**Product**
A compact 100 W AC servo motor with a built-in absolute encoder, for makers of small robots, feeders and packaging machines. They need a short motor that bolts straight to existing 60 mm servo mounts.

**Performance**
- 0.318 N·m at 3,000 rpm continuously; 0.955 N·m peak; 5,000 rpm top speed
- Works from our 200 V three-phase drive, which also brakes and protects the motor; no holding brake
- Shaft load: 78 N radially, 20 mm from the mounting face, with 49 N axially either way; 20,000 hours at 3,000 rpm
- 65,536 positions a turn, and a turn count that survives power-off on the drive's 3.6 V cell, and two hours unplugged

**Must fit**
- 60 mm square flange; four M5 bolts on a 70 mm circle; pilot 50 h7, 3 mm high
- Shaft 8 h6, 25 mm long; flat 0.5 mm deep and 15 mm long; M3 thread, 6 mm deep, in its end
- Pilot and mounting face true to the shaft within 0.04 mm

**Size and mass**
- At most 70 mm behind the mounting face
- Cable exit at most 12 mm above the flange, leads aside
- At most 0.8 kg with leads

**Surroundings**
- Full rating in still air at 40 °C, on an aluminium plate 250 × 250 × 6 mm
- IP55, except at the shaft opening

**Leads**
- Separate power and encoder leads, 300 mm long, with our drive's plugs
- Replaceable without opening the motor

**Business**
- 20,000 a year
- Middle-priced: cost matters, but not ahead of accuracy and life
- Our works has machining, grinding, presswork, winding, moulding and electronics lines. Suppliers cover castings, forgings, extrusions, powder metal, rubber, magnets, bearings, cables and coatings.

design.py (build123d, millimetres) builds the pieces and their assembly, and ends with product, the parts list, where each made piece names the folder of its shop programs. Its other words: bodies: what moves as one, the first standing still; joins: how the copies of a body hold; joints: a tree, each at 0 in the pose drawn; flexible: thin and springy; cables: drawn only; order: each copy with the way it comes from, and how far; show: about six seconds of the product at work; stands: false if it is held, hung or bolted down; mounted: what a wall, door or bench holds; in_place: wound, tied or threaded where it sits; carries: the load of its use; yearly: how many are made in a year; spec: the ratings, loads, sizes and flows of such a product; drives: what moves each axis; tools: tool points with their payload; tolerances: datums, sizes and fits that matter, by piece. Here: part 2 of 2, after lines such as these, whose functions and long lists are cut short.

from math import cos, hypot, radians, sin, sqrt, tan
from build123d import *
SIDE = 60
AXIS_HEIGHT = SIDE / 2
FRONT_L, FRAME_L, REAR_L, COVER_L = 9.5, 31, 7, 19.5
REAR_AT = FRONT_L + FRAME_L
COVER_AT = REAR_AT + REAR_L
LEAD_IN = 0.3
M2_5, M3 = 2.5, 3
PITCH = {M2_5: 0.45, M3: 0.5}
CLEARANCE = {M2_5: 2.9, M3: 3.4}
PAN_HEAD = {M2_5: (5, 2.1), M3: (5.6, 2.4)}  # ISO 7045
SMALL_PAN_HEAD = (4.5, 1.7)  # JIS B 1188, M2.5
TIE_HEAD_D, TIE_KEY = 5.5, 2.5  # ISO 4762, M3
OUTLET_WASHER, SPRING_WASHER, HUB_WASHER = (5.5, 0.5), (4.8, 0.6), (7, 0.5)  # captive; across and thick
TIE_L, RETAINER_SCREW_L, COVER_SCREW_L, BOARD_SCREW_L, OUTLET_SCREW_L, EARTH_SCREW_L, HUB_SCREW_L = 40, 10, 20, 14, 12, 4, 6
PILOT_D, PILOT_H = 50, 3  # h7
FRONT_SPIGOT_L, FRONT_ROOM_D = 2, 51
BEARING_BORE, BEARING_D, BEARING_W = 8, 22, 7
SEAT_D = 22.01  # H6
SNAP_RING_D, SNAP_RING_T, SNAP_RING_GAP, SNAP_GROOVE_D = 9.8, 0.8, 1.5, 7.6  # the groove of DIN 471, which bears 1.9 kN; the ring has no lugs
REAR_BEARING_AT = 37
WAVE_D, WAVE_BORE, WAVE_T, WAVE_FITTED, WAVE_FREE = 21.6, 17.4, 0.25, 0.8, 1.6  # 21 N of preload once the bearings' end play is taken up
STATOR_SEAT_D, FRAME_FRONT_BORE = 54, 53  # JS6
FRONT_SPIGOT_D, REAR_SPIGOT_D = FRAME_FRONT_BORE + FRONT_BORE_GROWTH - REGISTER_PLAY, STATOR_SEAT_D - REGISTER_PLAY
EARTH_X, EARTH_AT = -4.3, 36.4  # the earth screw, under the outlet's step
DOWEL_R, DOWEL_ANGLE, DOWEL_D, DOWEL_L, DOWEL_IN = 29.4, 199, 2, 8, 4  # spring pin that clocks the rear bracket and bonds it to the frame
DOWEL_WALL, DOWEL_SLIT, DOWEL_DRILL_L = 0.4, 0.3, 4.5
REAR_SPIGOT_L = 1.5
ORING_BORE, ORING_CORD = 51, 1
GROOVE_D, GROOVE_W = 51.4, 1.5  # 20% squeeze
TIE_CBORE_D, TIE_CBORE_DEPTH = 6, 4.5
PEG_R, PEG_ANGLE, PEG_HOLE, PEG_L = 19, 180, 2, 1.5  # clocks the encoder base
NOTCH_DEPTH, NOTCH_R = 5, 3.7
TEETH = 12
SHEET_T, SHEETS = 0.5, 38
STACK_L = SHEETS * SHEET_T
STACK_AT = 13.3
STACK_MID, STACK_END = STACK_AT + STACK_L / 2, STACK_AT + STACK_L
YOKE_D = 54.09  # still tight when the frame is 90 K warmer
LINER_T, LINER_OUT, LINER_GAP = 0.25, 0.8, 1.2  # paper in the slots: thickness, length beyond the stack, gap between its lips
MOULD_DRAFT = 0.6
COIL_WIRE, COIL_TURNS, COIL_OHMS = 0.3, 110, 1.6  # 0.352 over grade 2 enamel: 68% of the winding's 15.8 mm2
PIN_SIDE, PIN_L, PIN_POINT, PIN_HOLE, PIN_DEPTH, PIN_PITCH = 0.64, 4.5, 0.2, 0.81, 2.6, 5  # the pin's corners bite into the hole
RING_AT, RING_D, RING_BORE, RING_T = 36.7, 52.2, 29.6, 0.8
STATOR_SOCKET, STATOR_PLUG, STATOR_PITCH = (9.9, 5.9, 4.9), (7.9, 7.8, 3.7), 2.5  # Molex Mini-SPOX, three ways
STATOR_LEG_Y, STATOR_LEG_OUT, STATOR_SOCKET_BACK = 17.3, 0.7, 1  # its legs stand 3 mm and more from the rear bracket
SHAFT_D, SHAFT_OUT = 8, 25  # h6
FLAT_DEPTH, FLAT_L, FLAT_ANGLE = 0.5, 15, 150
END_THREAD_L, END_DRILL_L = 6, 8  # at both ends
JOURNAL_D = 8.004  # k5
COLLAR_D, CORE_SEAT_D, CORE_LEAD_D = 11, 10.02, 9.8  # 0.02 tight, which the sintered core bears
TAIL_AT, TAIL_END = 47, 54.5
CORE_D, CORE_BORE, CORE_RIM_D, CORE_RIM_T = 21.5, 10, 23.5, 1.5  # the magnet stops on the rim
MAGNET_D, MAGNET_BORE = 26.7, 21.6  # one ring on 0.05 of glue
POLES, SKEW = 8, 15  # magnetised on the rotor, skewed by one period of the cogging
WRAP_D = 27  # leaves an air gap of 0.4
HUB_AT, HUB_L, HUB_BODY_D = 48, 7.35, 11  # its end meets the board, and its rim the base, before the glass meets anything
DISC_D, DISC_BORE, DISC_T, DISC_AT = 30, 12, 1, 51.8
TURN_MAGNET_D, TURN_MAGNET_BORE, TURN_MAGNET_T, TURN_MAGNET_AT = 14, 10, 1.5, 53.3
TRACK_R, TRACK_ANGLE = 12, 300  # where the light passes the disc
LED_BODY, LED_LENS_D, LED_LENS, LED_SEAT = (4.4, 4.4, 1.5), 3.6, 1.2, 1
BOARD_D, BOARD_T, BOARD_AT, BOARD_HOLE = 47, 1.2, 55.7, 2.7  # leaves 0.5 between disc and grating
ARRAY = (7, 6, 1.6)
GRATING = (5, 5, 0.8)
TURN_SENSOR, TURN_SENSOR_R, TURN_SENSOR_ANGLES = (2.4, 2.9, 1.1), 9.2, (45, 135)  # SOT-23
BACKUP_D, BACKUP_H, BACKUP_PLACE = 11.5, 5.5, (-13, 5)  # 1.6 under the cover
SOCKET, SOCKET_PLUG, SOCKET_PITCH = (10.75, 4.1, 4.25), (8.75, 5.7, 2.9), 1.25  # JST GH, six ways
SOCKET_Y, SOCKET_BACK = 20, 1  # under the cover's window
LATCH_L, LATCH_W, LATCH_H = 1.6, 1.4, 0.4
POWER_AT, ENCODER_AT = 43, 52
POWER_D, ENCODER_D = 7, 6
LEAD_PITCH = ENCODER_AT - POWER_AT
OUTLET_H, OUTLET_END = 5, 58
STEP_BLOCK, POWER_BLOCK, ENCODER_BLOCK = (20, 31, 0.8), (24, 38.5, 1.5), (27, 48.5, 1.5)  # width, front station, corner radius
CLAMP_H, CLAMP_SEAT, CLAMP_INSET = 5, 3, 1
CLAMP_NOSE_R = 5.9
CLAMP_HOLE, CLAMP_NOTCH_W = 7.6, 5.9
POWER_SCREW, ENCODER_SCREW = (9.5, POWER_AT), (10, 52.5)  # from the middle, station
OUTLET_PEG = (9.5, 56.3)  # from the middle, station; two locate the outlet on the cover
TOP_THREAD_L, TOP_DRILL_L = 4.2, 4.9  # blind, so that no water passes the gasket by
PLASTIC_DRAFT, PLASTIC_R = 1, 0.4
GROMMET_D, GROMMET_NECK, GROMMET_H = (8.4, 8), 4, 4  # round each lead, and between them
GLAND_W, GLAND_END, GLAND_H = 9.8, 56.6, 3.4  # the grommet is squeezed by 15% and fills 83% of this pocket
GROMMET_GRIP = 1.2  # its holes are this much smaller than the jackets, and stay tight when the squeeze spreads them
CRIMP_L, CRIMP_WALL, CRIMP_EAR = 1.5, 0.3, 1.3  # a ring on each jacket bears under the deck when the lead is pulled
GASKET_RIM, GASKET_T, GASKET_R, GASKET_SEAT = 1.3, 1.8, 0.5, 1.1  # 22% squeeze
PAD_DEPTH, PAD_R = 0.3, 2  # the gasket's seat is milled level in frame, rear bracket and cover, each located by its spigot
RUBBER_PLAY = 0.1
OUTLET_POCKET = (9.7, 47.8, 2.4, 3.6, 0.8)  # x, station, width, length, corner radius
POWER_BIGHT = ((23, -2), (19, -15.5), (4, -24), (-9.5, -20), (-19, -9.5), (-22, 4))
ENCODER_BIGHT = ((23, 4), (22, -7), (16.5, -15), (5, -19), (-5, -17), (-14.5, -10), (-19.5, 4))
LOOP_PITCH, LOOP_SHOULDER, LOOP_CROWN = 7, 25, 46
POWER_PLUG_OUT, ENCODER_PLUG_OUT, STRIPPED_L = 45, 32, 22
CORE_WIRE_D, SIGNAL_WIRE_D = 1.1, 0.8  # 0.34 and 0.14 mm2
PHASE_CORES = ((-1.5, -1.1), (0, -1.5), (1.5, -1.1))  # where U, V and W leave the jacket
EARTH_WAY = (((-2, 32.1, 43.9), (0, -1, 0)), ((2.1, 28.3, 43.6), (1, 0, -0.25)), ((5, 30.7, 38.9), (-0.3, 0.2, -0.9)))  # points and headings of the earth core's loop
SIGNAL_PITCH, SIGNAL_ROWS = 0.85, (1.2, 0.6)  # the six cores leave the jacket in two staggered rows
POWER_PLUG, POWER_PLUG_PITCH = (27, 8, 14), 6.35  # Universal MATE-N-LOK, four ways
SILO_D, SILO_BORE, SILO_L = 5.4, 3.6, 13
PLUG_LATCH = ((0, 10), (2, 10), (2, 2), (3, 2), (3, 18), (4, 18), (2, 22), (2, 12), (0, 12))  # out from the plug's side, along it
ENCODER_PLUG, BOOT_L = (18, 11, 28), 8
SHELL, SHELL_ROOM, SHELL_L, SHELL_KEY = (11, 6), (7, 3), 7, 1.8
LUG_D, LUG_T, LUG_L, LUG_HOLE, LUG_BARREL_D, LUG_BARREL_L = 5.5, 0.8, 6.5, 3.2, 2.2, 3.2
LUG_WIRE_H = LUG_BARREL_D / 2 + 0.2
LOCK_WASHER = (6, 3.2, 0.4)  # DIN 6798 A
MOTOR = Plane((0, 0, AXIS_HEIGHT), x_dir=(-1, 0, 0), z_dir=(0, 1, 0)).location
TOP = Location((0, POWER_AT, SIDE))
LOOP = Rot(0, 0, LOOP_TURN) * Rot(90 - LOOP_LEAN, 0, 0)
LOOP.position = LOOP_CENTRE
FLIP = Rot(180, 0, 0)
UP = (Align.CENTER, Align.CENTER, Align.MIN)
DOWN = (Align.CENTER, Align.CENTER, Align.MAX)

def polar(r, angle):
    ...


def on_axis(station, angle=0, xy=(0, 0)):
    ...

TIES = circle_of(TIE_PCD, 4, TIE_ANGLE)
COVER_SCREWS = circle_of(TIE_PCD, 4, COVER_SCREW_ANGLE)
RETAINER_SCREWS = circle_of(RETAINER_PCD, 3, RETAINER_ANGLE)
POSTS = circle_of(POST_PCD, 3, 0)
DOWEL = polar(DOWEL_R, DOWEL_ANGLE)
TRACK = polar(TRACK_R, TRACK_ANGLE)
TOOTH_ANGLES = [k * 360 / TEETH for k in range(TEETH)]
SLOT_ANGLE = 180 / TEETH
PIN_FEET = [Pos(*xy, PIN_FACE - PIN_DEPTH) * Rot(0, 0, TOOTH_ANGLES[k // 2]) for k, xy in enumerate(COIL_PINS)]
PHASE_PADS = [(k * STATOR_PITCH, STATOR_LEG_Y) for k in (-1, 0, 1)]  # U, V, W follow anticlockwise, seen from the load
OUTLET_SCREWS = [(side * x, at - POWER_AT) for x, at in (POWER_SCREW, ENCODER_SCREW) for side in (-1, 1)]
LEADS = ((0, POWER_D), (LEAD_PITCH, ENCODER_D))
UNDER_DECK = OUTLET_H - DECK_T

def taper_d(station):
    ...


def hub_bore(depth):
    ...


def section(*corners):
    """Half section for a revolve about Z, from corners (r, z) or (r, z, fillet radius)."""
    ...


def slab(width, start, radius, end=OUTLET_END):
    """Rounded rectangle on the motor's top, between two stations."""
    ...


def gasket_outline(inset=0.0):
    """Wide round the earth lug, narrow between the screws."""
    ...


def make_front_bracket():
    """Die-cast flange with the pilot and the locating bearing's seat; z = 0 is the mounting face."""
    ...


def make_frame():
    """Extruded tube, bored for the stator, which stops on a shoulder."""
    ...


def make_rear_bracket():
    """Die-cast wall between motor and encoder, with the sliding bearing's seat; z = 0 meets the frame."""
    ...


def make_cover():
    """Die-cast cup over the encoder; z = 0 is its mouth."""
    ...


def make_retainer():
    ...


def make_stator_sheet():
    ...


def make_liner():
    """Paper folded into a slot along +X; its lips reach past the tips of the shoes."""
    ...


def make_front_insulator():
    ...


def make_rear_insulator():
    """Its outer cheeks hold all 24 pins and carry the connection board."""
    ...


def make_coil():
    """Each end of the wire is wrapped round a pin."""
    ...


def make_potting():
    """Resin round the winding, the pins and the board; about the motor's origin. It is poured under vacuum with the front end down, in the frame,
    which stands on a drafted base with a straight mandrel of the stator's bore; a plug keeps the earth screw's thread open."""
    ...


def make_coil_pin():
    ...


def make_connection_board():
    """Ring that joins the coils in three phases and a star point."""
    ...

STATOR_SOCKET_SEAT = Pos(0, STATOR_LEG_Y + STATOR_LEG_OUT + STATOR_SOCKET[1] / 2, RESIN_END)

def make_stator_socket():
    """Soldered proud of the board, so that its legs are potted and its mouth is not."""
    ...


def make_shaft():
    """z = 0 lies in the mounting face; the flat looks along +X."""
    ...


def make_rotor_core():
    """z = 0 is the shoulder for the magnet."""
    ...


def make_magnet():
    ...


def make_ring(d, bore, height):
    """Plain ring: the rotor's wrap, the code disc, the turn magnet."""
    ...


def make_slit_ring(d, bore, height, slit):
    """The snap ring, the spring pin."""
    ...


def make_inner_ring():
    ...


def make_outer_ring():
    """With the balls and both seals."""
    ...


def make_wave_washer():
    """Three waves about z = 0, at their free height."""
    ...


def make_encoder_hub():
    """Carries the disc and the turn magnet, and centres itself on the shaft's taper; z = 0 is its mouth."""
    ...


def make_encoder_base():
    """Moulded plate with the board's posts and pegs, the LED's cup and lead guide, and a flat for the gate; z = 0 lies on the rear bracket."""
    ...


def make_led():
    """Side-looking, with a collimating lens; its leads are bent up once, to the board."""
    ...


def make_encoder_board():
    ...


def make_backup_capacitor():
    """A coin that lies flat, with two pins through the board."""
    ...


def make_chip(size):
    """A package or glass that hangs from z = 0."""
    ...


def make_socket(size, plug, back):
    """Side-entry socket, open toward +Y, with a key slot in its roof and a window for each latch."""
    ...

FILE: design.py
def make_socket_plug(size, socket):
    """Its nose lies at y = 0."""
    with BuildPart() as part:
        Box(*size, align=(Align.CENTER, Align.MIN, Align.CENTER))
        Box(socket[0] / 4, size[1], socket[2] / 2, align=(Align.CENTER, Align.MIN, Align.MIN))
        with BuildSketch():
            Polygon((size[0] / 2, 0), (size[0] / 2 + LATCH_H, LATCH_L), (size[0] / 2, LATCH_L), align=None)
            mirror(about=Plane.YZ)
        extrude(amount=LATCH_W / 2, both=True)
    return part.part


# ---------------------------------------------------------------- cable outlet


def make_outlet():
    """Stepped hood over the earth lug and both windows; it slides down the leads once they are plugged in."""
    x, at, *pocket = OUTLET_POCKET
    with BuildPart() as part:
        for block in (STEP_BLOCK, POWER_BLOCK, ENCODER_BLOCK):
            extrude(slab(*block), amount=OUTLET_H, taper=PLASTIC_DRAFT)
        extrude(gasket_outline(-RUBBER_PLAY), amount=GASKET_SEAT, taper=PLASTIC_DRAFT, mode=Mode.SUBTRACT)
        extrude(gasket_outline(GASKET_RIM), amount=UNDER_DECK, taper=PLASTIC_DRAFT, mode=Mode.SUBTRACT)
        with BuildSketch():
            with Locations((-x, at - POWER_AT), (x, at - POWER_AT)):
                RectangleRounded(*pocket)
        extrude(amount=UNDER_DECK, taper=PLASTIC_DRAFT, mode=Mode.SUBTRACT)
        with Locations((0, OUTLET_PEG[1] - POWER_AT)):
            with GridLocations(2 * OUTLET_PEG[0], 0, 2, 1):
                Cylinder(PEG_HOLE / 2 - RUBBER_PLAY, PEG_L, align=DOWN)
        chamfer(part.edges().group_by(Axis.Z)[0], LEAD_IN)
        for y, d in LEADS:
            with Locations((0, y)):
                Hole(d / 2 + RUBBER_PLAY)
        with BuildSketch(Plane.XY.offset(OUTLET_H)):
            with Locations(*OUTLET_SCREWS):
                Circle(CLEARANCE[M2_5] / 2)
        extrude(amount=-OUTLET_H, taper=-MOULD_DRAFT, mode=Mode.SUBTRACT)
    return part.part


def make_clamp():
    """Cap that squeezes the grommet round both leads and onto the outlet's deck."""
    notch_r, gland_l = CLAMP_NOTCH_W / 2, GLAND_END - POWER_AT
    with BuildPart() as part:
        for width, start, radius in (POWER_BLOCK, ENCODER_BLOCK):
            extrude(slab(width, start, radius), amount=CLAMP_SEAT, taper=PLASTIC_DRAFT)
            extrude(slab(width - 2 * CLAMP_INSET, start, radius), amount=CLAMP_H, taper=PLASTIC_DRAFT)
        with BuildSketch():
            Circle(CLAMP_NOSE_R)
        extrude(amount=CLAMP_H, taper=PLASTIC_DRAFT)
        # notches that sink the screw heads
        for (x, at), end in ((POWER_SCREW, ENCODER_BLOCK[1] + 0.1), (ENCODER_SCREW, ENCODER_SCREW[1] + notch_r)):
            with BuildSketch(Plane.XY.offset(CLAMP_SEAT)):
                with GridLocations(2 * (x - notch_r + CLAMP_NOTCH_W), 0, 2, 1):
                    add(slab(2 * CLAMP_NOTCH_W, at - notch_r, notch_r - 0.1, end))
            extrude(amount=CLAMP_H, taper=-PLASTIC_DRAFT, mode=Mode.SUBTRACT)
        # the gland, with room for the rubber to bulge
        with BuildSketch():
            with Locations((0, (gland_l - GLAND_W / 2) / 2)):
                RectangleRounded(GLAND_W, gland_l + GLAND_W / 2, GLAND_W / 2 - RUBBER_PLAY)
        extrude(amount=GLAND_H, taper=PLASTIC_DRAFT, mode=Mode.SUBTRACT)
        fillet(part.edges().filter_by_position(Axis.Z, GLAND_H - 0.01, GLAND_H + 0.01), PLASTIC_R)
        with Locations((0, 0), (0, LEAD_PITCH)):
            Hole(CLAMP_HOLE / 2)
        with Locations(*OUTLET_SCREWS):
            Hole(CLEARANCE[M2_5] / 2)
    return part.part


def make_grommet():
    """Two joined bushes, at their free height."""
    with BuildPart() as part:
        with BuildSketch():
            Rectangle(GROMMET_NECK, LEAD_PITCH, align=(Align.CENTER, Align.MIN))
            for (y, d), outside in zip(LEADS, GROMMET_D):
                with Locations((0, y)):
                    Circle(outside / 2)
                    Circle((d - GROMMET_GRIP) / 2, mode=Mode.SUBTRACT)
        extrude(amount=GROMMET_H)
    return part.part


def make_crimp_ring(d):
    """As pinched onto a jacket of that diameter, with two ears."""
    with BuildPart() as part:
        with BuildSketch():
            Circle(d / 2 + CRIMP_WALL)
            Rectangle(d + 2 * CRIMP_EAR, 3 * CRIMP_WALL)
            Circle(d / 2, mode=Mode.SUBTRACT)
        extrude(amount=CRIMP_L)
    return part.part


def make_gasket():
    """A bead with a round back, at its free height."""
    with BuildPart() as part:
        with BuildSketch():
            add(gasket_outline())
            add(gasket_outline(GASKET_RIM), mode=Mode.SUBTRACT)
        extrude(amount=GASKET_T)
        fillet(part.edges().group_by(Axis.Z)[-1], GASKET_R)
    return part.part


def make_power_plug():
    """Four silos, one of them keyed, and two latches; the cores enter at z = 0."""
    width, thick, length = POWER_PLUG
    with BuildPart() as part:
        with BuildSketch():
            RectangleRounded(width, thick, 1)
        extrude(amount=length)
        with BuildSketch(Plane.XY.offset(length)):
            with GridLocations(POWER_PLUG_PITCH, 0, 4, 1):
                Circle(SILO_D / 2)
                Circle(SILO_BORE / 2, mode=Mode.SUBTRACT)
            with Locations((1.5 * POWER_PLUG_PITCH, SILO_D / 2)):
                Rectangle(SILO_D, 1, mode=Mode.SUBTRACT)
        extrude(amount=SILO_L)
        with BuildSketch(Plane.XZ):
            Polygon(*[(width / 2 + x, z) for x, z in PLUG_LATCH], align=None)
            mirror(about=Plane.YZ)
        extrude(amount=thick / 4, both=True)
    return part.part


def make_encoder_plug():
    """Moulded grip with a boot and a keyed shell; the lead enters at z = 0."""
    width, thick, length = ENCODER_PLUG
    with BuildPart() as part:
        Cone(ENCODER_D / 2 + 0.8, thick / 2 - 0.5, BOOT_L, align=UP)
        with BuildSketch(Plane.XY.offset(BOOT_L)):
            RectangleRounded(width, thick, 2.5)
        extrude(amount=length)
        with BuildSketch(Plane.XY.offset(BOOT_L + length)) as shell:
            Rectangle(*SHELL)
            chamfer(shell.vertices().group_by(Axis.X)[-1], SHELL_KEY)
            Rectangle(*SHELL_ROOM, mode=Mode.SUBTRACT)
        extrude(amount=SHELL_L)
    return part.part


def make_earth_lug():
    """Ring tongue with a crimp barrel along +X."""
    with BuildPart() as part:
        with BuildSketch():
            Circle(LUG_D / 2)
            Rectangle(LUG_L, LUG_BARREL_D, align=(Align.MIN, Align.CENTER))
            Circle(LUG_HOLE / 2, mode=Mode.SUBTRACT)
        extrude(amount=LUG_T)
        with BuildSketch(Plane.YZ.offset(LUG_L)):
            with Locations((0, LUG_WIRE_H)):
                Circle(LUG_BARREL_D / 2)
                Circle(CORE_WIRE_D / 2, mode=Mode.SUBTRACT)
        extrude(amount=-LUG_BARREL_L)
    return part.part


# ---------------------------------------------------------------- standard parts


def shank(d, length):
    tip = 0.12 * d
    return section((0, 0), (d / 2, 0), (d / 2, tip - length), (d / 2 - tip, -length), (0, -length))


def make_pan_screw(d, length, washer=(0, 0), head=None):
    """Cross-recessed pan head; with a captive washer, z = 0 is the washer's underside."""
    (head_d, head_h), (washer_d, washer_t) = head or PAN_HEAD[d], washer
    with BuildPart() as part:
        with Locations((0, 0, washer_t)):
            Cylinder(head_d / 2, head_h, align=UP)
        fillet(part.edges().group_by(Axis.Z)[-1], 0.55 * head_h)
        with BuildSketch(Plane.XY.offset(washer_t + head_h)):
            Rectangle(1.1 * d, 0.25 * d)
            Rectangle(0.25 * d, 1.1 * d)
        extrude(amount=-0.6 * head_h, mode=Mode.SUBTRACT)
        if washer_t:
            Cylinder(washer_d / 2, washer_t, align=UP)
        revolve(shank(d, length - washer_t), Axis.Z)
    return part.part


def make_tie_screw():
    with BuildPart() as part:
        Cylinder(TIE_HEAD_D / 2, M3, align=UP)
        chamfer(part.edges().group_by(Axis.Z)[-1], 0.25)
        with BuildSketch(Plane.XY.offset(M3)):
            RegularPolygon(TIE_KEY / 2, 6, major_radius=False)
        extrude(amount=-0.55 * M3, mode=Mode.SUBTRACT)
        revolve(shank(M3, TIE_L), Axis.Z)
    return part.part


def make_lock_washer():
    """Toothed washer, pressed flat."""
    with BuildPart() as part:
        add(make_ring(*LOCK_WASHER))
        with PolarLocations(LOCK_WASHER[0] / 2, 9):
            Box(1.4, 0.4, 1, mode=Mode.SUBTRACT)
    return part.part


def make_o_ring():
    with BuildPart() as part:
        Torus((GROOVE_D + ORING_CORD) / 2, ORING_CORD / 2)
    return part.part


# ---------------------------------------------------------------- places

LUG = MOTOR * Pos(EARTH_X, SIDE / 2 - PAD_DEPTH, EARTH_AT) * Rot(-90, 0, 0)
STATOR_PLUG_PLACE = MOTOR * STATOR_SOCKET_SEAT * Pos(0, STATOR_SOCKET_BACK - STATOR_SOCKET[1] / 2, STATOR_SOCKET[2] / 2)
SOCKET_PLACE = on_axis(BOARD_AT, 0, (0, SOCKET_Y)) * Rot(0, 180, 0)
SOCKET_PLUG_PLACE = SOCKET_PLACE * Pos(0, SOCKET_BACK - SOCKET[1] / 2, SOCKET[2] / 2)
POWER_PLUG_PLACE = LOOP * Pos(POWER_PLUG_OUT, LOOP_CROWN, 2 * LOOP_PITCH) * Rot(0, 90, 90)
ENCODER_PLUG_PLACE = LOOP * Pos(ENCODER_PLUG_OUT, LOOP_CROWN, LOOP_PITCH / 2) * Rot(0, 90, 90)

if __name__ == "__main__":
    sheet, liner, coil, coil_pin, turn_sensor = make_stator_sheet(), make_liner(), make_coil(), make_coil_pin(), make_chip(TURN_SENSOR)
    inner_ring, outer_ring, tie_screw = make_inner_ring(), make_outer_ring(), make_tie_screw()
    board_screw, cover_screw = (make_pan_screw(M2_5, length) for length in (BOARD_SCREW_L, COVER_SCREW_L))
    retainer_screw, outlet_screw = make_pan_screw(M2_5, RETAINER_SCREW_L, SPRING_WASHER, SMALL_PAN_HEAD), make_pan_screw(M2_5, OUTLET_SCREW_L, OUTLET_WASHER)
    assembly = Compound(children=[
        on_axis(0) * make_front_bracket(),  # Front bracket-1
        on_axis(FRONT_L) * make_frame(),  # Stator frame-1
        on_axis(REAR_AT) * make_rear_bracket(),  # Rear bracket-1
        on_axis(COVER_AT) * make_cover(),  # Encoder cover-1
        *[on_axis(COVER_AT - TIE_CBORE_DEPTH, 0, xy) * tie_screw for xy in TIES],  # Tie screw
        *[on_axis(COVER_AT + COVER_L - NOTCH_DEPTH, 0, xy) * cover_screw for xy in COVER_SCREWS],  # Cover screw
        on_axis(REAR_AT - DOWEL_IN, 0, DOWEL) * make_slit_ring(DOWEL_D, DOWEL_D - 2 * DOWEL_WALL, DOWEL_L, DOWEL_SLIT),  # Spring pin-1
        on_axis(COVER_AT + GROOVE_W / 2) * make_o_ring(),  # Cover O-ring-1
        *[on_axis(at) * outer_ring for at in (0, REAR_BEARING_AT)],  # Bearing outer ring
        *[on_axis(at) * inner_ring for at in (0, REAR_BEARING_AT)],  # Bearing inner ring
        on_axis(-SNAP_RING_T) * make_slit_ring(SNAP_RING_D, SNAP_GROOVE_D, SNAP_RING_T, SNAP_RING_GAP),  # Snap ring-1
        on_axis(BEARING_W) * make_retainer(),  # Bearing retainer-1
        *[on_axis(0, 0, xy) * FLIP * retainer_screw for xy in RETAINER_SCREWS],  # Retainer screw
        on_axis(REAR_BEARING_AT + BEARING_W + WAVE_FITTED / 2) * make_wave_washer(),  # Wave washer-1
        *[on_axis(STACK_AT + k * SHEET_T) * sheet for k in range(SHEETS)],  # Stator sheet
        *[on_axis(STACK_MID, angle + SLOT_ANGLE) * liner for angle in TOOTH_ANGLES],  # Slot liner
        on_axis(STACK_AT) * Rot(0, 180, 0) * make_front_insulator(),  # Front insulator-1
        on_axis(STACK_END) * make_rear_insulator(),  # Rear insulator-1
        *[on_axis(STACK_MID, angle) * coil for angle in TOOTH_ANGLES],  # Stator coil
        *[MOTOR * foot * coil_pin for foot in PIN_FEET],  # Coil pin
        on_axis(0) * make_potting(),  # Stator potting-1
        on_axis(RING_AT) * make_connection_board(),  # Connection board-1
        MOTOR * STATOR_SOCKET_SEAT * make_stator_socket(),  # Stator socket-1
        STATOR_PLUG_PLACE * make_socket_plug(STATOR_PLUG, STATOR_SOCKET),  # Stator plug-1
        LUG * make_earth_lug(),  # Earth lug-1
        LUG * Pos(0, 0, LUG_T) * make_lock_washer(),  # Earth lock washer-1
        LUG * Pos(0, 0, LUG_T + LOCK_WASHER[2]) * make_pan_screw(M3, EARTH_SCREW_L),  # Earth screw-1
        on_axis(0, FLAT_ANGLE) * make_shaft(),  # Shaft-1
        on_axis(STACK_AT) * make_rotor_core(),  # Rotor core-1
        on_axis(STACK_AT) * make_magnet(),  # Rotor magnet-1
        on_axis(STACK_AT) * make_ring(WRAP_D, MAGNET_D, STACK_L),  # Rotor wrap-1
        on_axis(HUB_AT) * make_encoder_hub(),  # Encoder hub-1
        on_axis(HUB_AT + HUB_L) * make_pan_screw(M3, HUB_SCREW_L, HUB_WASHER),  # Hub screw-1
        on_axis(DISC_AT) * make_ring(DISC_D, DISC_BORE, DISC_T),  # Code disc-1
        on_axis(TURN_MAGNET_AT) * make_ring(TURN_MAGNET_D, TURN_MAGNET_BORE, TURN_MAGNET_T),  # Turn magnet-1
        on_axis(COVER_AT) * make_encoder_base(),  # Encoder base-1
        on_axis(COVER_AT + LED_SEAT, TRACK_ANGLE, TRACK) * make_led(),  # Encoder LED-1
        on_axis(BOARD_AT) * make_encoder_board(),  # Encoder board-1
        on_axis(BOARD_AT, TRACK_ANGLE, TRACK) * make_chip(ARRAY),  # Photodiode array-1
        on_axis(BOARD_AT - ARRAY[2], TRACK_ANGLE, TRACK) * make_chip(GRATING),  # Grating-1
        *[on_axis(BOARD_AT, angle, polar(TURN_SENSOR_R, angle)) * turn_sensor for angle in TURN_SENSOR_ANGLES],  # Turn sensor
        on_axis(BOARD_AT + BOARD_T, 0, BACKUP_PLACE) * make_backup_capacitor(),  # Backup capacitor-1
        SOCKET_PLACE * make_socket(SOCKET, SOCKET_PLUG, SOCKET_BACK),  # Board socket-1
        SOCKET_PLUG_PLACE * make_socket_plug(SOCKET_PLUG, SOCKET),  # Board plug-1
        *[on_axis(BOARD_AT + BOARD_T, 0, xy) * board_screw for xy in POSTS],  # Board screw
        TOP * Pos(0, 0, UNDER_DECK - CRIMP_L) * make_crimp_ring(POWER_D),  # Power lead ring-1
        TOP * Pos(0, LEAD_PITCH, UNDER_DECK - CRIMP_L) * make_crimp_ring(ENCODER_D),  # Encoder lead ring-1
        TOP * Pos(0, 0, -PAD_DEPTH) * make_gasket(),  # Outlet gasket-1
        TOP * make_outlet(),  # Cable outlet-1
        TOP * Pos(0, 0, OUTLET_H) * make_grommet(),  # Grommet-1
        TOP * Pos(0, 0, OUTLET_H) * make_clamp(),  # Cable clamp-1
        *[TOP * Pos(x, y, OUTLET_H + CLAMP_SEAT) * outlet_screw for x, y in OUTLET_SCREWS],  # Outlet screw
        POWER_PLUG_PLACE * make_power_plug(),  # Power plug-1
        ENCODER_PLUG_PLACE * make_encoder_plug(),  # Encoder plug-1
    ])


# ---------------------------------------------------------------- wiring


def way(place, point, direction):
    """A point of a cable and its direction, both given in a place's coordinates."""
    at = (place * Pos(*point)).position
    along = ((place * Pos(*direction)).position - place.position).normalized()
    return ["housing", [round(v, 2) for v in at], [round(v, 3) for v in along]]


def coiled(bight, depth):
    """One and a quarter turns of a lead, from the left of its first turn to the top of its second."""
    right, left = bight[0][0], bight[-1][0]
    points = [Vector(left + 4, LOOP_SHOULDER, depth - 2 * LOOP_PITCH - 1), Vector(3, LOOP_CROWN, depth - LOOP_PITCH), Vector(right - 2, LOOP_SHOULDER, depth - 1),
              *[Vector(*point, depth) for point in bight], Vector(left, LOOP_SHOULDER, depth + 1), Vector(0, LOOP_CROWN, depth + LOOP_PITCH + 0.5)]
    directions = [(0, 1, 0.15), *[tuple((c - b).normalized() + (b - a).normalized()) for a, b, c in zip(points, points[1:], points[2:])], (1, 0, 0.25)]
    return [way(LOOP, tuple(point), direction) for point, direction in zip(points, directions)]


JACKET_START, OUTLET_TOP = UNDER_DECK - CRIMP_L, OUTLET_H + CLAMP_H
CORE_COLOURS = ("red plastic", "white plastic", "blue plastic", "green plastic")
SIGNAL_COLOURS = ("red plastic", "black plastic", "orange plastic", "white plastic", "light blue plastic", "blue plastic")
JACKET_END = (0, 0, -STRIPPED_L)

power_lead = {"d": POWER_D, "finish": "black plastic", "through": [
    way(TOP, (0, 0, JACKET_START), (0, 0, 1)), way(TOP, (0, 0, OUTLET_TOP), (0, 0, 1)),
    *coiled(POWER_BIGHT, 0), way(POWER_PLUG_PLACE, JACKET_END, (0, 0, 1))]}
encoder_lead = {"d": ENCODER_D, "finish": "black plastic", "through": [
    way(TOP, (0, LEAD_PITCH, JACKET_START), (0, 0, 1)), way(TOP, (0, LEAD_PITCH, OUTLET_TOP), (0, 0, 1)),
    *coiled(ENCODER_BIGHT, -LOOP_PITCH), way(ENCODER_PLUG_PLACE, (0, 0, 0), (0, 0, 1))]}


def phase_core(k):
    """One of U, V and W, from the end of the jacket down into the stator's plug."""
    x, along = PHASE_CORES[k]
    return {"d": CORE_WIRE_D, "finish": CORE_COLOURS[k], "through": [
        way(MOTOR, (x, SIDE / 2 + JACKET_START, POWER_AT + along), (0, -1, 0)), way(STATOR_PLUG_PLACE, (PHASE_PADS[k][0], STATOR_PLUG[1], 0), (0, -1, 0))]}


def plug_core(k):
    """One of U, V, W and earth at the far end, from the jacket to its pin."""
    return {"d": CORE_WIRE_D, "finish": CORE_COLOURS[k], "through": [
        way(POWER_PLUG_PLACE, ((k - 1.5) * (CORE_WIRE_D + 0.1), 0, JACKET_END[2]), (0, 0, 1)),
        way(POWER_PLUG_PLACE, ((k - 1.5) * POWER_PLUG_PITCH, 0, 0), (0, 0, 1))]}


def signal_core(k):
    """One of the six encoder cores, from the end of the jacket down into the board's plug."""
    start = ((k - 2.5) * SIGNAL_PITCH, SIDE / 2 + JACKET_START, ENCODER_AT + SIGNAL_ROWS[k % 2])
    return {"d": SIGNAL_WIRE_D, "finish": SIGNAL_COLOURS[k], "through": [
        way(MOTOR, start, (0, -1, 0)), way(SOCKET_PLUG_PLACE, ((2.5 - k) * SOCKET_PITCH, SOCKET_PLUG[1], 0), (0, -1, 0))]}


# The earth core has 8 mm of slack, so a lead that is torn out pulls the phases' plug first.
earth_core = {"d": CORE_WIRE_D, "finish": CORE_COLOURS[3], "through": [*[way(MOTOR, *point) for point in EARTH_WAY], way(LUG, (LUG_L, 0, LUG_WIRE_H), (-1, 0, 0))]}


# ---------------------------------------------------------------- product


def copies(name, count):
    return [f"{name}-{k + 1}" for k in range(count)]


def put(names, side, travel):
    return {"put": names if isinstance(names, list) else [names], "from": list(side), "travel": travel}


def tapped(d, start, end):
    return {"male": False, "d": d, "pitch": PITCH[d], "from": list(start), "to": list(end)}


def washer_screw(kind, d, length, washer, finish):
    return {"bought": f"cross-recessed pan head screw with captive {kind} M{d}x{length}", "material": "bolt steel 23MnB4", "finish": finish,
            "threads": [{**tapped(d, (0, 0, 0), (0, 0, washer[1] - length)), "male": True}]}


def top_threads(screw, piece_at):
    x, at = screw
    return [tapped(M2_5, (side * x, SIDE / 2, at - piece_at), (side * x, SIDE / 2 - TOP_THREAD_L, at - piece_at)) for side in (-1, 1)]


def fit(d, z, size, **more):
    """A toleranced diameter about a piece's Z."""
    return {"at": [0, 0, z], "d": d, "size": size, **more}


SEAT_H6 = [-0.01, 0.003]
FRONT, BACK, ABOVE = (0, -1, 0), (0, 1, 0), (0, 0, 1)
STACK, LINERS, COILS, PINS = copies("Stator sheet", SHEETS), copies("Slot liner", TEETH), copies("Stator coil", TEETH), copies("Coil pin", 2 * TEETH)
INSULATORS, TURN_SENSORS = ["Front insulator-1", "Rear insulator-1"], copies("Turn sensor", 2)
EARTH_THREAD = tapped(M3, (EARTH_X, SIDE / 2 - PAD_DEPTH, EARTH_AT - FRONT_L), (EARTH_X, sqrt((STATOR_SEAT_D / 2) ** 2 - EARTH_X ** 2), EARTH_AT - FRONT_L))
SHAFT_THREADS = [tapped(M3, (0, 0, end), (0, 0, end + inward * END_THREAD_L)) for end, inward in ((-SHAFT_OUT, 1), (TAIL_END, -1))]
SHEET_STEEL, RESIN = "electrical steel M400-50A", "PBT-GF30 V0"
BEARING = "deep groove ball bearing 608-2RS C3"
BLACK_PAINT, BLACK_RESIN = "#1b1c1b paint", "#161716 plastic"

product = {
    "name": "AC servo motor, flat, 60 mm frame, 100 W, 200 V, with absolute encoder",
    "yearly": 20000,
    "pieces": {
        "Front bracket": {"folder": "front_bracket", "material": "aluminium A380", "finish": "aluminium", "inside": BLACK_PAINT},
        "Stator frame": {"folder": "stator_frame", "material": "aluminium 6063-T6", "finish": BLACK_PAINT, "threads": [EARTH_THREAD]},
        "Rear bracket": {"folder": "rear_bracket", "material": "aluminium A380", "finish": BLACK_PAINT, "threads": top_threads(POWER_SCREW, REAR_AT)},
        "Encoder cover": {"folder": "encoder_cover", "material": "aluminium A380", "finish": BLACK_PAINT, "threads": top_threads(ENCODER_SCREW, COVER_AT)},
        "Bearing retainer": {"folder": "bearing_retainer", "material": "steel DC01", "finish": "zinc steel"},
        "Stator sheet": {"folder": "stator_sheet", "material": SHEET_STEEL, "finish": "steel"},
        "Front insulator": {"folder": "front_insulator", "material": RESIN, "finish": "#e8e2cf plastic"},
        "Rear insulator": {"folder": "rear_insulator", "material": RESIN, "finish": "#e8e2cf plastic"},
        "Connection board": {"folder": "connection_board", "material": "FR4", "finish": "green plastic"},
        "Shaft": {"folder": "shaft", "material": "steel C45", "finish": "steel", "threads": SHAFT_THREADS},
        "Rotor core": {"folder": "rotor_core", "material": "sintered steel", "finish": "steel"},
        "Encoder hub": {"folder": "encoder_hub", "material": "brass C360", "finish": "brass"},
        "Encoder base": {"folder": "encoder_base", "material": RESIN, "finish": BLACK_RESIN},
        "Encoder board": {"folder": "encoder_board", "material": "FR4", "finish": "green plastic"},
        "Cable outlet": {"folder": "cable_outlet", "material": RESIN, "finish": BLACK_RESIN},
        "Cable clamp": {"folder": "cable_clamp", "material": RESIN, "finish": BLACK_RESIN},
        "Grommet": {"folder": "grommet", "material": "rubber NBR", "finish": "black rubber"},
        "Outlet gasket": {"folder": "outlet_gasket", "material": "rubber NBR", "finish": "black rubber"},
        "Stator coil": {"bought": f"enamelled copper wire {COIL_WIRE} mm, grade 2, class F, {COIL_TURNS} turns, {COIL_OHMS} ohm", "material": "copper", "finish": "copper", "grams": 4.2},
        "Slot liner": {"bought": f"aramid slot paper {LINER_T} mm, from the roll", "finish": "#efe6c4 plastic", "flexible": True, "grams": 0.1},
        "Stator potting": {"bought": "mineral-filled epoxy potting resin, class F", "finish": "#4a2f1c plastic", "grams": 22},  # 12.7 cm3
        "Coil pin": {"bought": f"square terminal pin {PIN_SIDE} x {PIN_L}, pointed, tinned", "material": "brass C260", "finish": "tin"},
        "Stator socket": {"bought": "Molex Mini-SPOX connector, 3 ways, 250 V 3 A, 105 C: socket 5268-03A", "finish": "#e8e2cf plastic", "grams": 0.25},
        "Stator plug": {"bought": "Molex Mini-SPOX connector, 3 ways, 250 V 3 A, 105 C: plug 5264-03", "finish": "white plastic", "grams": 0.2},
        "Rotor magnet": {"bought": f"radially oriented neodymium ring magnet N42SH, epoxy coated, {POLES} poles skewed {SKEW} degrees", "finish": "#2a2a2c paint", "grams": 27.5},
        "Rotor wrap": {"bought": "glass fibre banding tape 0.15 mm, epoxy impregnated", "finish": "#c9b77a plastic", "grams": 0.4},
        # the balls and both seals go with the outer ring
        "Bearing outer ring": {"bought": BEARING, "material": "bearing steel 100Cr6", "finish": "blackened steel", "grams": 9},
        "Bearing inner ring": {"bought": BEARING, "material": "bearing steel 100Cr6", "finish": "steel", "grams": 3},
        "Snap ring": {"bought": "external snap ring without lugs, for an 8 mm shaft, 0.8 thick", "material": "spring steel", "finish": "blackened steel", "flexible": True},

        "Spring pin": {"bought": f"slotted spring pin ISO 8752 {DOWEL_D} x {DOWEL_L}", "material": "stainless spring steel 301", "finish": "steel"},
        "Wave washer": {"bought": "bearing preload wave washer 21.6 x 17.4 x 0.25", "material": "spring steel", "finish": "blackened steel", "flexible": True},
        "Tie screw": {"bought": f"ISO4762 M3x{TIE_L}", "finish": "zinc steel"},
        "Retainer screw": washer_screw("spring washer", M2_5, RETAINER_SCREW_L, SPRING_WASHER, "blackened steel"),
        "Cover screw": {"bought": f"ISO7045 M2.5x{COVER_SCREW_L}", "finish": "blackened steel"},
        "Board screw": {"bought": f"ISO7045 M2.5x{BOARD_SCREW_L}", "finish": "zinc steel"},
        "Earth lock washer": {"bought": "toothed lock washer DIN 6798 A 3.2", "material": "spring steel", "finish": "zinc steel"},
        "Earth screw": {"bought": f"ISO7045 M3x{EARTH_SCREW_L}", "finish": "zinc steel"},
        "Hub screw": washer_screw("washer", M3, HUB_SCREW_L, HUB_WASHER, "zinc steel"),
        "Outlet screw": washer_screw("washer", M2_5, OUTLET_SCREW_L, OUTLET_WASHER, "nickel"),
        "Cover O-ring": {"bought": f"ORING {ORING_BORE}x{ORING_CORD}", "material": "rubber NBR", "finish": "black rubber"},
        "Earth lug": {"bought": "crimp ring terminal M3, 0.34 mm2, for the earth wire", "material": "copper", "finish": "tin"},
        "Power lead ring": {"bought": f"cable strain relief crimp ring for a {POWER_D} mm jacket", "material": "brass C260", "finish": "tin"},
        "Encoder lead ring": {"bought": f"cable strain relief crimp ring for a {ENCODER_D} mm jacket", "material": "brass C260", "finish": "tin"},
        "Code disc": {"bought": f"chrome-on-glass encoder code disc {DISC_D} x {DISC_BORE} x {DISC_T}, 512 lines and an absolute track", "material": "glass", "finish": "clear", "grams": 1.5},
        "Grating": {"bought": "chrome-on-glass index grating 5 x 5 x 0.8", "material": "glass", "finish": "clear", "grams": 0.05},
        "Turn magnet": {"bought": f"diametrically magnetised bonded ring magnet {TURN_MAGNET_D} x {TURN_MAGNET_BORE} x {TURN_MAGNET_T}", "finish": "#2a2a2c paint", "grams": 0.7},
        "Encoder LED": {"bought": "side-looking infrared LED with collimating lens, 20 mA", "finish": "clear", "grams": 0.15},
        "Photodiode array": {"bought": "encoder photodiode array with amplifiers and a latched code register, 3.3 V 15 mA", "finish": "black plastic", "grams": 0.15},
        "Turn sensor": {"bought": "magnetoresistive bipolar latch TMR1202, SOT-23, 1.8 to 5.5 V, 1.5 uA", "finish": "black plastic", "grams": 0.01},
        "Backup capacitor": {"bought": f"double-layer capacitor DXJ-5R5H104U, 0.1 F 5.5 V, 85 C, {BACKUP_D} x {BACKUP_H}", "finish": "aluminium", "grams": 1},
        "Board socket": {"bought": "JST GH connector, 6 ways, 1 A: socket SM06B-GHS-TB", "finish": "#e8e2cf plastic", "grams": 0.2},
        "Board plug": {"bought": "JST GH connector, 6 ways, 1 A: plug GHR-06V-S", "finish": "white plastic", "grams": 0.15},
        "Power plug": {"bought": "Universal MATE-N-LOK plug, 4 pins, 600 V 15 A", "finish": "#e8e2cf plastic", "grams": 6},
        "Encoder plug": {"bought": "shielded encoder plug, 6 pins, 1 A", "finish": "black plastic", "grams": 12},
    },
    # the fits that meet the machine, carry the torque, keep the shaft square and set the disc's height
    "tolerances": {
        "Front bracket": {"features": [fit(FRONT_SPIGOT_D, FRONT_L + FRONT_SPIGOT_L / 2, "js6"), fit(SEAT_D, BEARING_W / 2, SEAT_H6, position=0.02),
                                       fit(PILOT_D, -PILOT_H / 2, "h7", position=0.02)]},
        "Rear bracket": {"features": [fit(REAR_SPIGOT_D, -REAR_SPIGOT_L / 2, "js6"), fit(SEAT_D, 0, SEAT_H6, position=0.02)]},
        "Stator frame": {"features": [fit(FRAME_FRONT_BORE, FRONT_SPIGOT_L, "JS6"), fit(STATOR_SEAT_D, FRAME_L / 2, "JS6")]},
        "Stator sheet": {"features": [fit(YOKE_D, SHEET_T / 2, [-0.04, 0.04])]},
        "Shaft": {"features": [fit(SHAFT_D, -PILOT_H, "h6"), fit(CORE_SEAT_D, STACK_MID, "js5"), *[fit(JOURNAL_D, at + BEARING_W / 2, "js5") for at in (0, REAR_BEARING_AT)],
                               {"at": [taper_d(HUB_AT + HUB_L / 2) / 2, 0, HUB_AT + HUB_L / 2], "size": "js5"}]},
        "Encoder hub": {"features": [{"at": [hub_bore(HUB_L / 2) / 2, 0, HUB_L / 2], "size": "JS6"}]},
        "Rotor core": {"features": [fit(CORE_BORE, STACK_L / 2, "H6")]},
    },
    "bodies": {
        "housing": ["Front bracket-1"],
        "rotor": ["Shaft-1", "Rotor core-1", "Rotor magnet-1", "Rotor wrap-1", *copies("Bearing inner ring", 2), "Snap ring-1", "Encoder hub-1", "Hub screw-1", "Code disc-1", "Turn magnet-1"],
    },
    "joins": [
        # a thread of non-setting sealant runs round the outer edge of each of the housing's three seams, and is no join here; the faces inside it are bare
        # the same sealant closes the holes round the retainer screws' and cover screws' heads, and the open thread in front of each tie screw
        *[["Spring pin-1", piece, "press"] for piece in ("Stator frame-1", "Rear bracket-1")],
        *[[ring, "Shaft-1", "press"] for ring in copies("Bearing inner ring", 2)],
        *[[piece, "Shaft-1", "press"] for piece in ("Rotor core-1", "Encoder hub-1")],
        # the rotor is balanced with epoxy putty on the core's end faces
        # magnet and wrap are set in one bake at 100 C with toughened one-part epoxy, so that the warm core never stretches the ring
        *[["Rotor magnet-1", other, "glue"] for other in ("Rotor core-1", "Rotor wrap-1")],
        ["Code disc-1", "Encoder hub-1", "glue"],
        ["Turn magnet-1", "Encoder hub-1", "glue"],
        # the sheets carry a bonding varnish and are baked into a stack on three pins
        *[[a, b, "glue"] for a, b in zip(STACK, STACK[1:])],
        # the frame is heated to 170 C and shrunk on
        *[[sheet, "Stator frame-1", "press"] for sheet in STACK],
        # the resin bonds to all that it wets
        *[[piece, "Stator potting-1", "glue"] for piece in (*INSULATORS, *LINERS, *COILS, "Stator frame-1")],
        *[[pin, COILS[k // 2], "solder"] for k, pin in enumerate(PINS)],
        *[[pin, "Rear insulator-1", "press"] for pin in PINS],
        *[[part, "Connection board-1", "solder"] for part in (*PINS, "Stator socket-1")],
        *[[part, "Encoder board-1", "solder"] for part in ("Encoder LED-1", "Photodiode array-1", *TURN_SENSORS, "Backup capacitor-1", "Board socket-1")],
        *[[part, "Encoder base-1", "glue"] for part in ("Encoder LED-1", "Encoder board-1")],
        ["Grating-1", "Photodiode array-1", "glue"],
        ["Stator plug-1", "Stator socket-1", "snap"],
        ["Board plug-1", "Board socket-1", "snap"],
    ],
    "joints": [{"name": "shaft", "type": "hinge", "on": "housing", "moves": "rotor", "at": [0, 0, AXIS_HEIGHT], "axis": list(FRONT)}],
    # warm, the winding gives 0.36 N m at the rated 0.89 A, with 4% of ripple, and 1.04 N m at the peak of 2.8 A, and needs at most 145 V for rated torque at 5000 rpm; no gearing, no brake
    "drives": [{"joint": "shaft", "by": ["Stator coil-1", "Rotor magnet-1"], "rated": 0.318, "peak": 0.955, "speed": 5000 * 6, "brake": False}],
    "tools": [{"on": "Shaft-1", "at": [0, 5 - SHAFT_OUT, AXIS_HEIGHT], "payload_kg": 7.95}],  # 78 N radial load
    # Supply, all from the servo drive, which has the fuses, the overload trip, the contactor, the stop input and the dynamic brake:
    #   200 V three-phase PWM, 0.89 A rated, 2.8 A peak: power plug, 7 mm lead, cores U, V, W (0.34 mm2), stator plug and socket (3 A), connection board, twelve coils in star
    #   protective earth: power plug, green and yellow core, ring lug on a milled pad of the stator frame; on by the spring pin and the dry tie screws to both brackets
    #   5 V, 0.15 A and 0 V: encoder plug, 6 mm lead, board socket pins 1 and 2; feeds the LED and, by a 3.3 V regulator, controller and line driver
    #   3.6 V cell, 10 uA: pins 3 and 4; keeps both turn sensors and the turn counter alive through a 1k resistor and a changeover diode, which bar charging;
    #   the backup capacitor stands in for the cell for 4 hours
    #   RS-485 data pair: pins 5 and 6, clamped by a TVS array at the socket, to the drive's encoder input; the lead's screen ends on the plug's shell
    "cables": [power_lead, *[phase_core(k) for k in range(3)], earth_core, *[plug_core(k) for k in range(4)], encoder_lead, *[signal_core(k) for k in range(6)]],
    # Both leads come finished and tested, with their plugs and rings, and with clamp, grommet, outlet and gasket threaded on and pushed back
    # On the test stand, direct current from U to V and W pulls the rotor to its zero, and the drive writes that angle into the encoder's flash;
    # one turn against a master encoder then gives the table that takes out the disc's last run-out.
    "order": [
        put("Front bracket-1", BACK, 20),
        {"group": "rotor", "steps": [
            put("Shaft-1", BACK, 10),
            put("Rotor core-1", BACK, 45),
            put("Rotor magnet-1", BACK, 45),
            {"put": ["Rotor wrap-1"], "in_place": "wound"},
            # both bearings are pushed on by their inner rings; the outer rings then slide into their seats
            put(["Bearing outer ring-2", "Bearing inner ring-2"], BACK, 20),
            put("Bearing retainer-1", FRONT, 36),
            put(["Bearing outer ring-1", "Bearing inner ring-1"], FRONT, 34),
            put("Snap ring-1", FRONT, 27)]},
        put("@rotor", BACK, 40),
        put(copies("Retainer screw", 3), FRONT, 15),
        {"group": "stator", "steps": [
            *[put(sheet, BACK, 5) for sheet in STACK],
            put(LINERS, BACK, 22),
            put("Front insulator-1", FRONT, 5),
            put("Rear insulator-1", BACK, 5),
            put(PINS, BACK, 6),
            {"put": COILS, "in_place": "wound"},
            put("Connection board-1", BACK, 6),
            put("Stator socket-1", BACK, 6),
            put("Stator frame-1", FRONT, 35),
            {"put": ["Stator potting-1"], "in_place": "poured"},
            put("Spring pin-1", BACK, 8)]},
        put("@stator", BACK, 50),
        put("Wave washer-1", BACK, 12),
        put("Rear bracket-1", BACK, 20),
        put(copies("Tie screw", 4), BACK, 50),
        {"group": "encoder", "steps": [
            put("Encoder base-1", BACK, 12),
            put("Encoder LED-1", BACK, 12),
            {"group": "disc", "steps": [put("Encoder hub-1", BACK, 5), put("Code disc-1", BACK, 5), put("Turn magnet-1", BACK, 5)]},
            put("@disc", BACK, 12),
            {"group": "board", "steps": [
                put("Encoder board-1", BACK, 5), put(["Photodiode array-1", *TURN_SENSORS, "Board socket-1"], FRONT, 6), put("Grating-1", FRONT, 5), put("Backup capacitor-1", BACK, 6)]},
            put("@board", BACK, 8)]},
        put("@encoder", BACK, 12),
        put(copies("Board screw", 3), BACK, 20),
        put("Hub screw-1", BACK, 12),
        put("Cover O-ring-1", BACK, 20),
        put("Encoder cover-1", BACK, 22),
        put(copies("Cover screw", 4), BACK, 26),
        put(["Stator plug-1", "Board plug-1"], ABOVE, 14),
        put("Earth lug-1", ABOVE, 5),
        put("Earth lock washer-1", ABOVE, 5),
        put("Earth screw-1", ABOVE, 8),
        put(["Power lead ring-1", "Encoder lead ring-1"], ABOVE, 5),
        put("Outlet gasket-1", ABOVE, 5),
        put("Cable outlet-1", ABOVE, 8),
        put("Grommet-1", ABOVE, 8),
        put("Cable clamp-1", ABOVE, 8),
        put(copies("Outlet screw", 4), ABOVE, 16),
        put(["Power plug-1", "Encoder plug-1"], ABOVE, 10),
    ],
    "show": [
        {"move": {"shaft": 90}, "seconds": 0.8},
        {"move": {"shaft": 180}, "seconds": 0.8},
        {"move": {"shaft": -180}, "seconds": 1.4},
        {"move": {"shaft": 720}, "seconds": 2, "steady": True},
        {"move": {"shaft": 0}, "seconds": 1.5},
    ],
    "carries": [{"on": ["Shaft-1"], "newtons": 78}],
    "stands": False,
    "mounted": ["Front bracket-1"],
    "spec": {
        "grams": 710,  # with both leads
        "volts": 200,
        "watts": 100,
        "ip": 55,  # but for the gap round the shaft
        "mates": [["Front bracket-1", "PCD 70"], ["Shaft-1", "M3"]],
        "loads": [{"on": "Shaft-1", "newtons": 49, "way": list(BACK), "at": [0, -SHAFT_OUT, AXIS_HEIGHT]}, {"joint": "shaft", "newton_metres": 0.955}],
    },
}
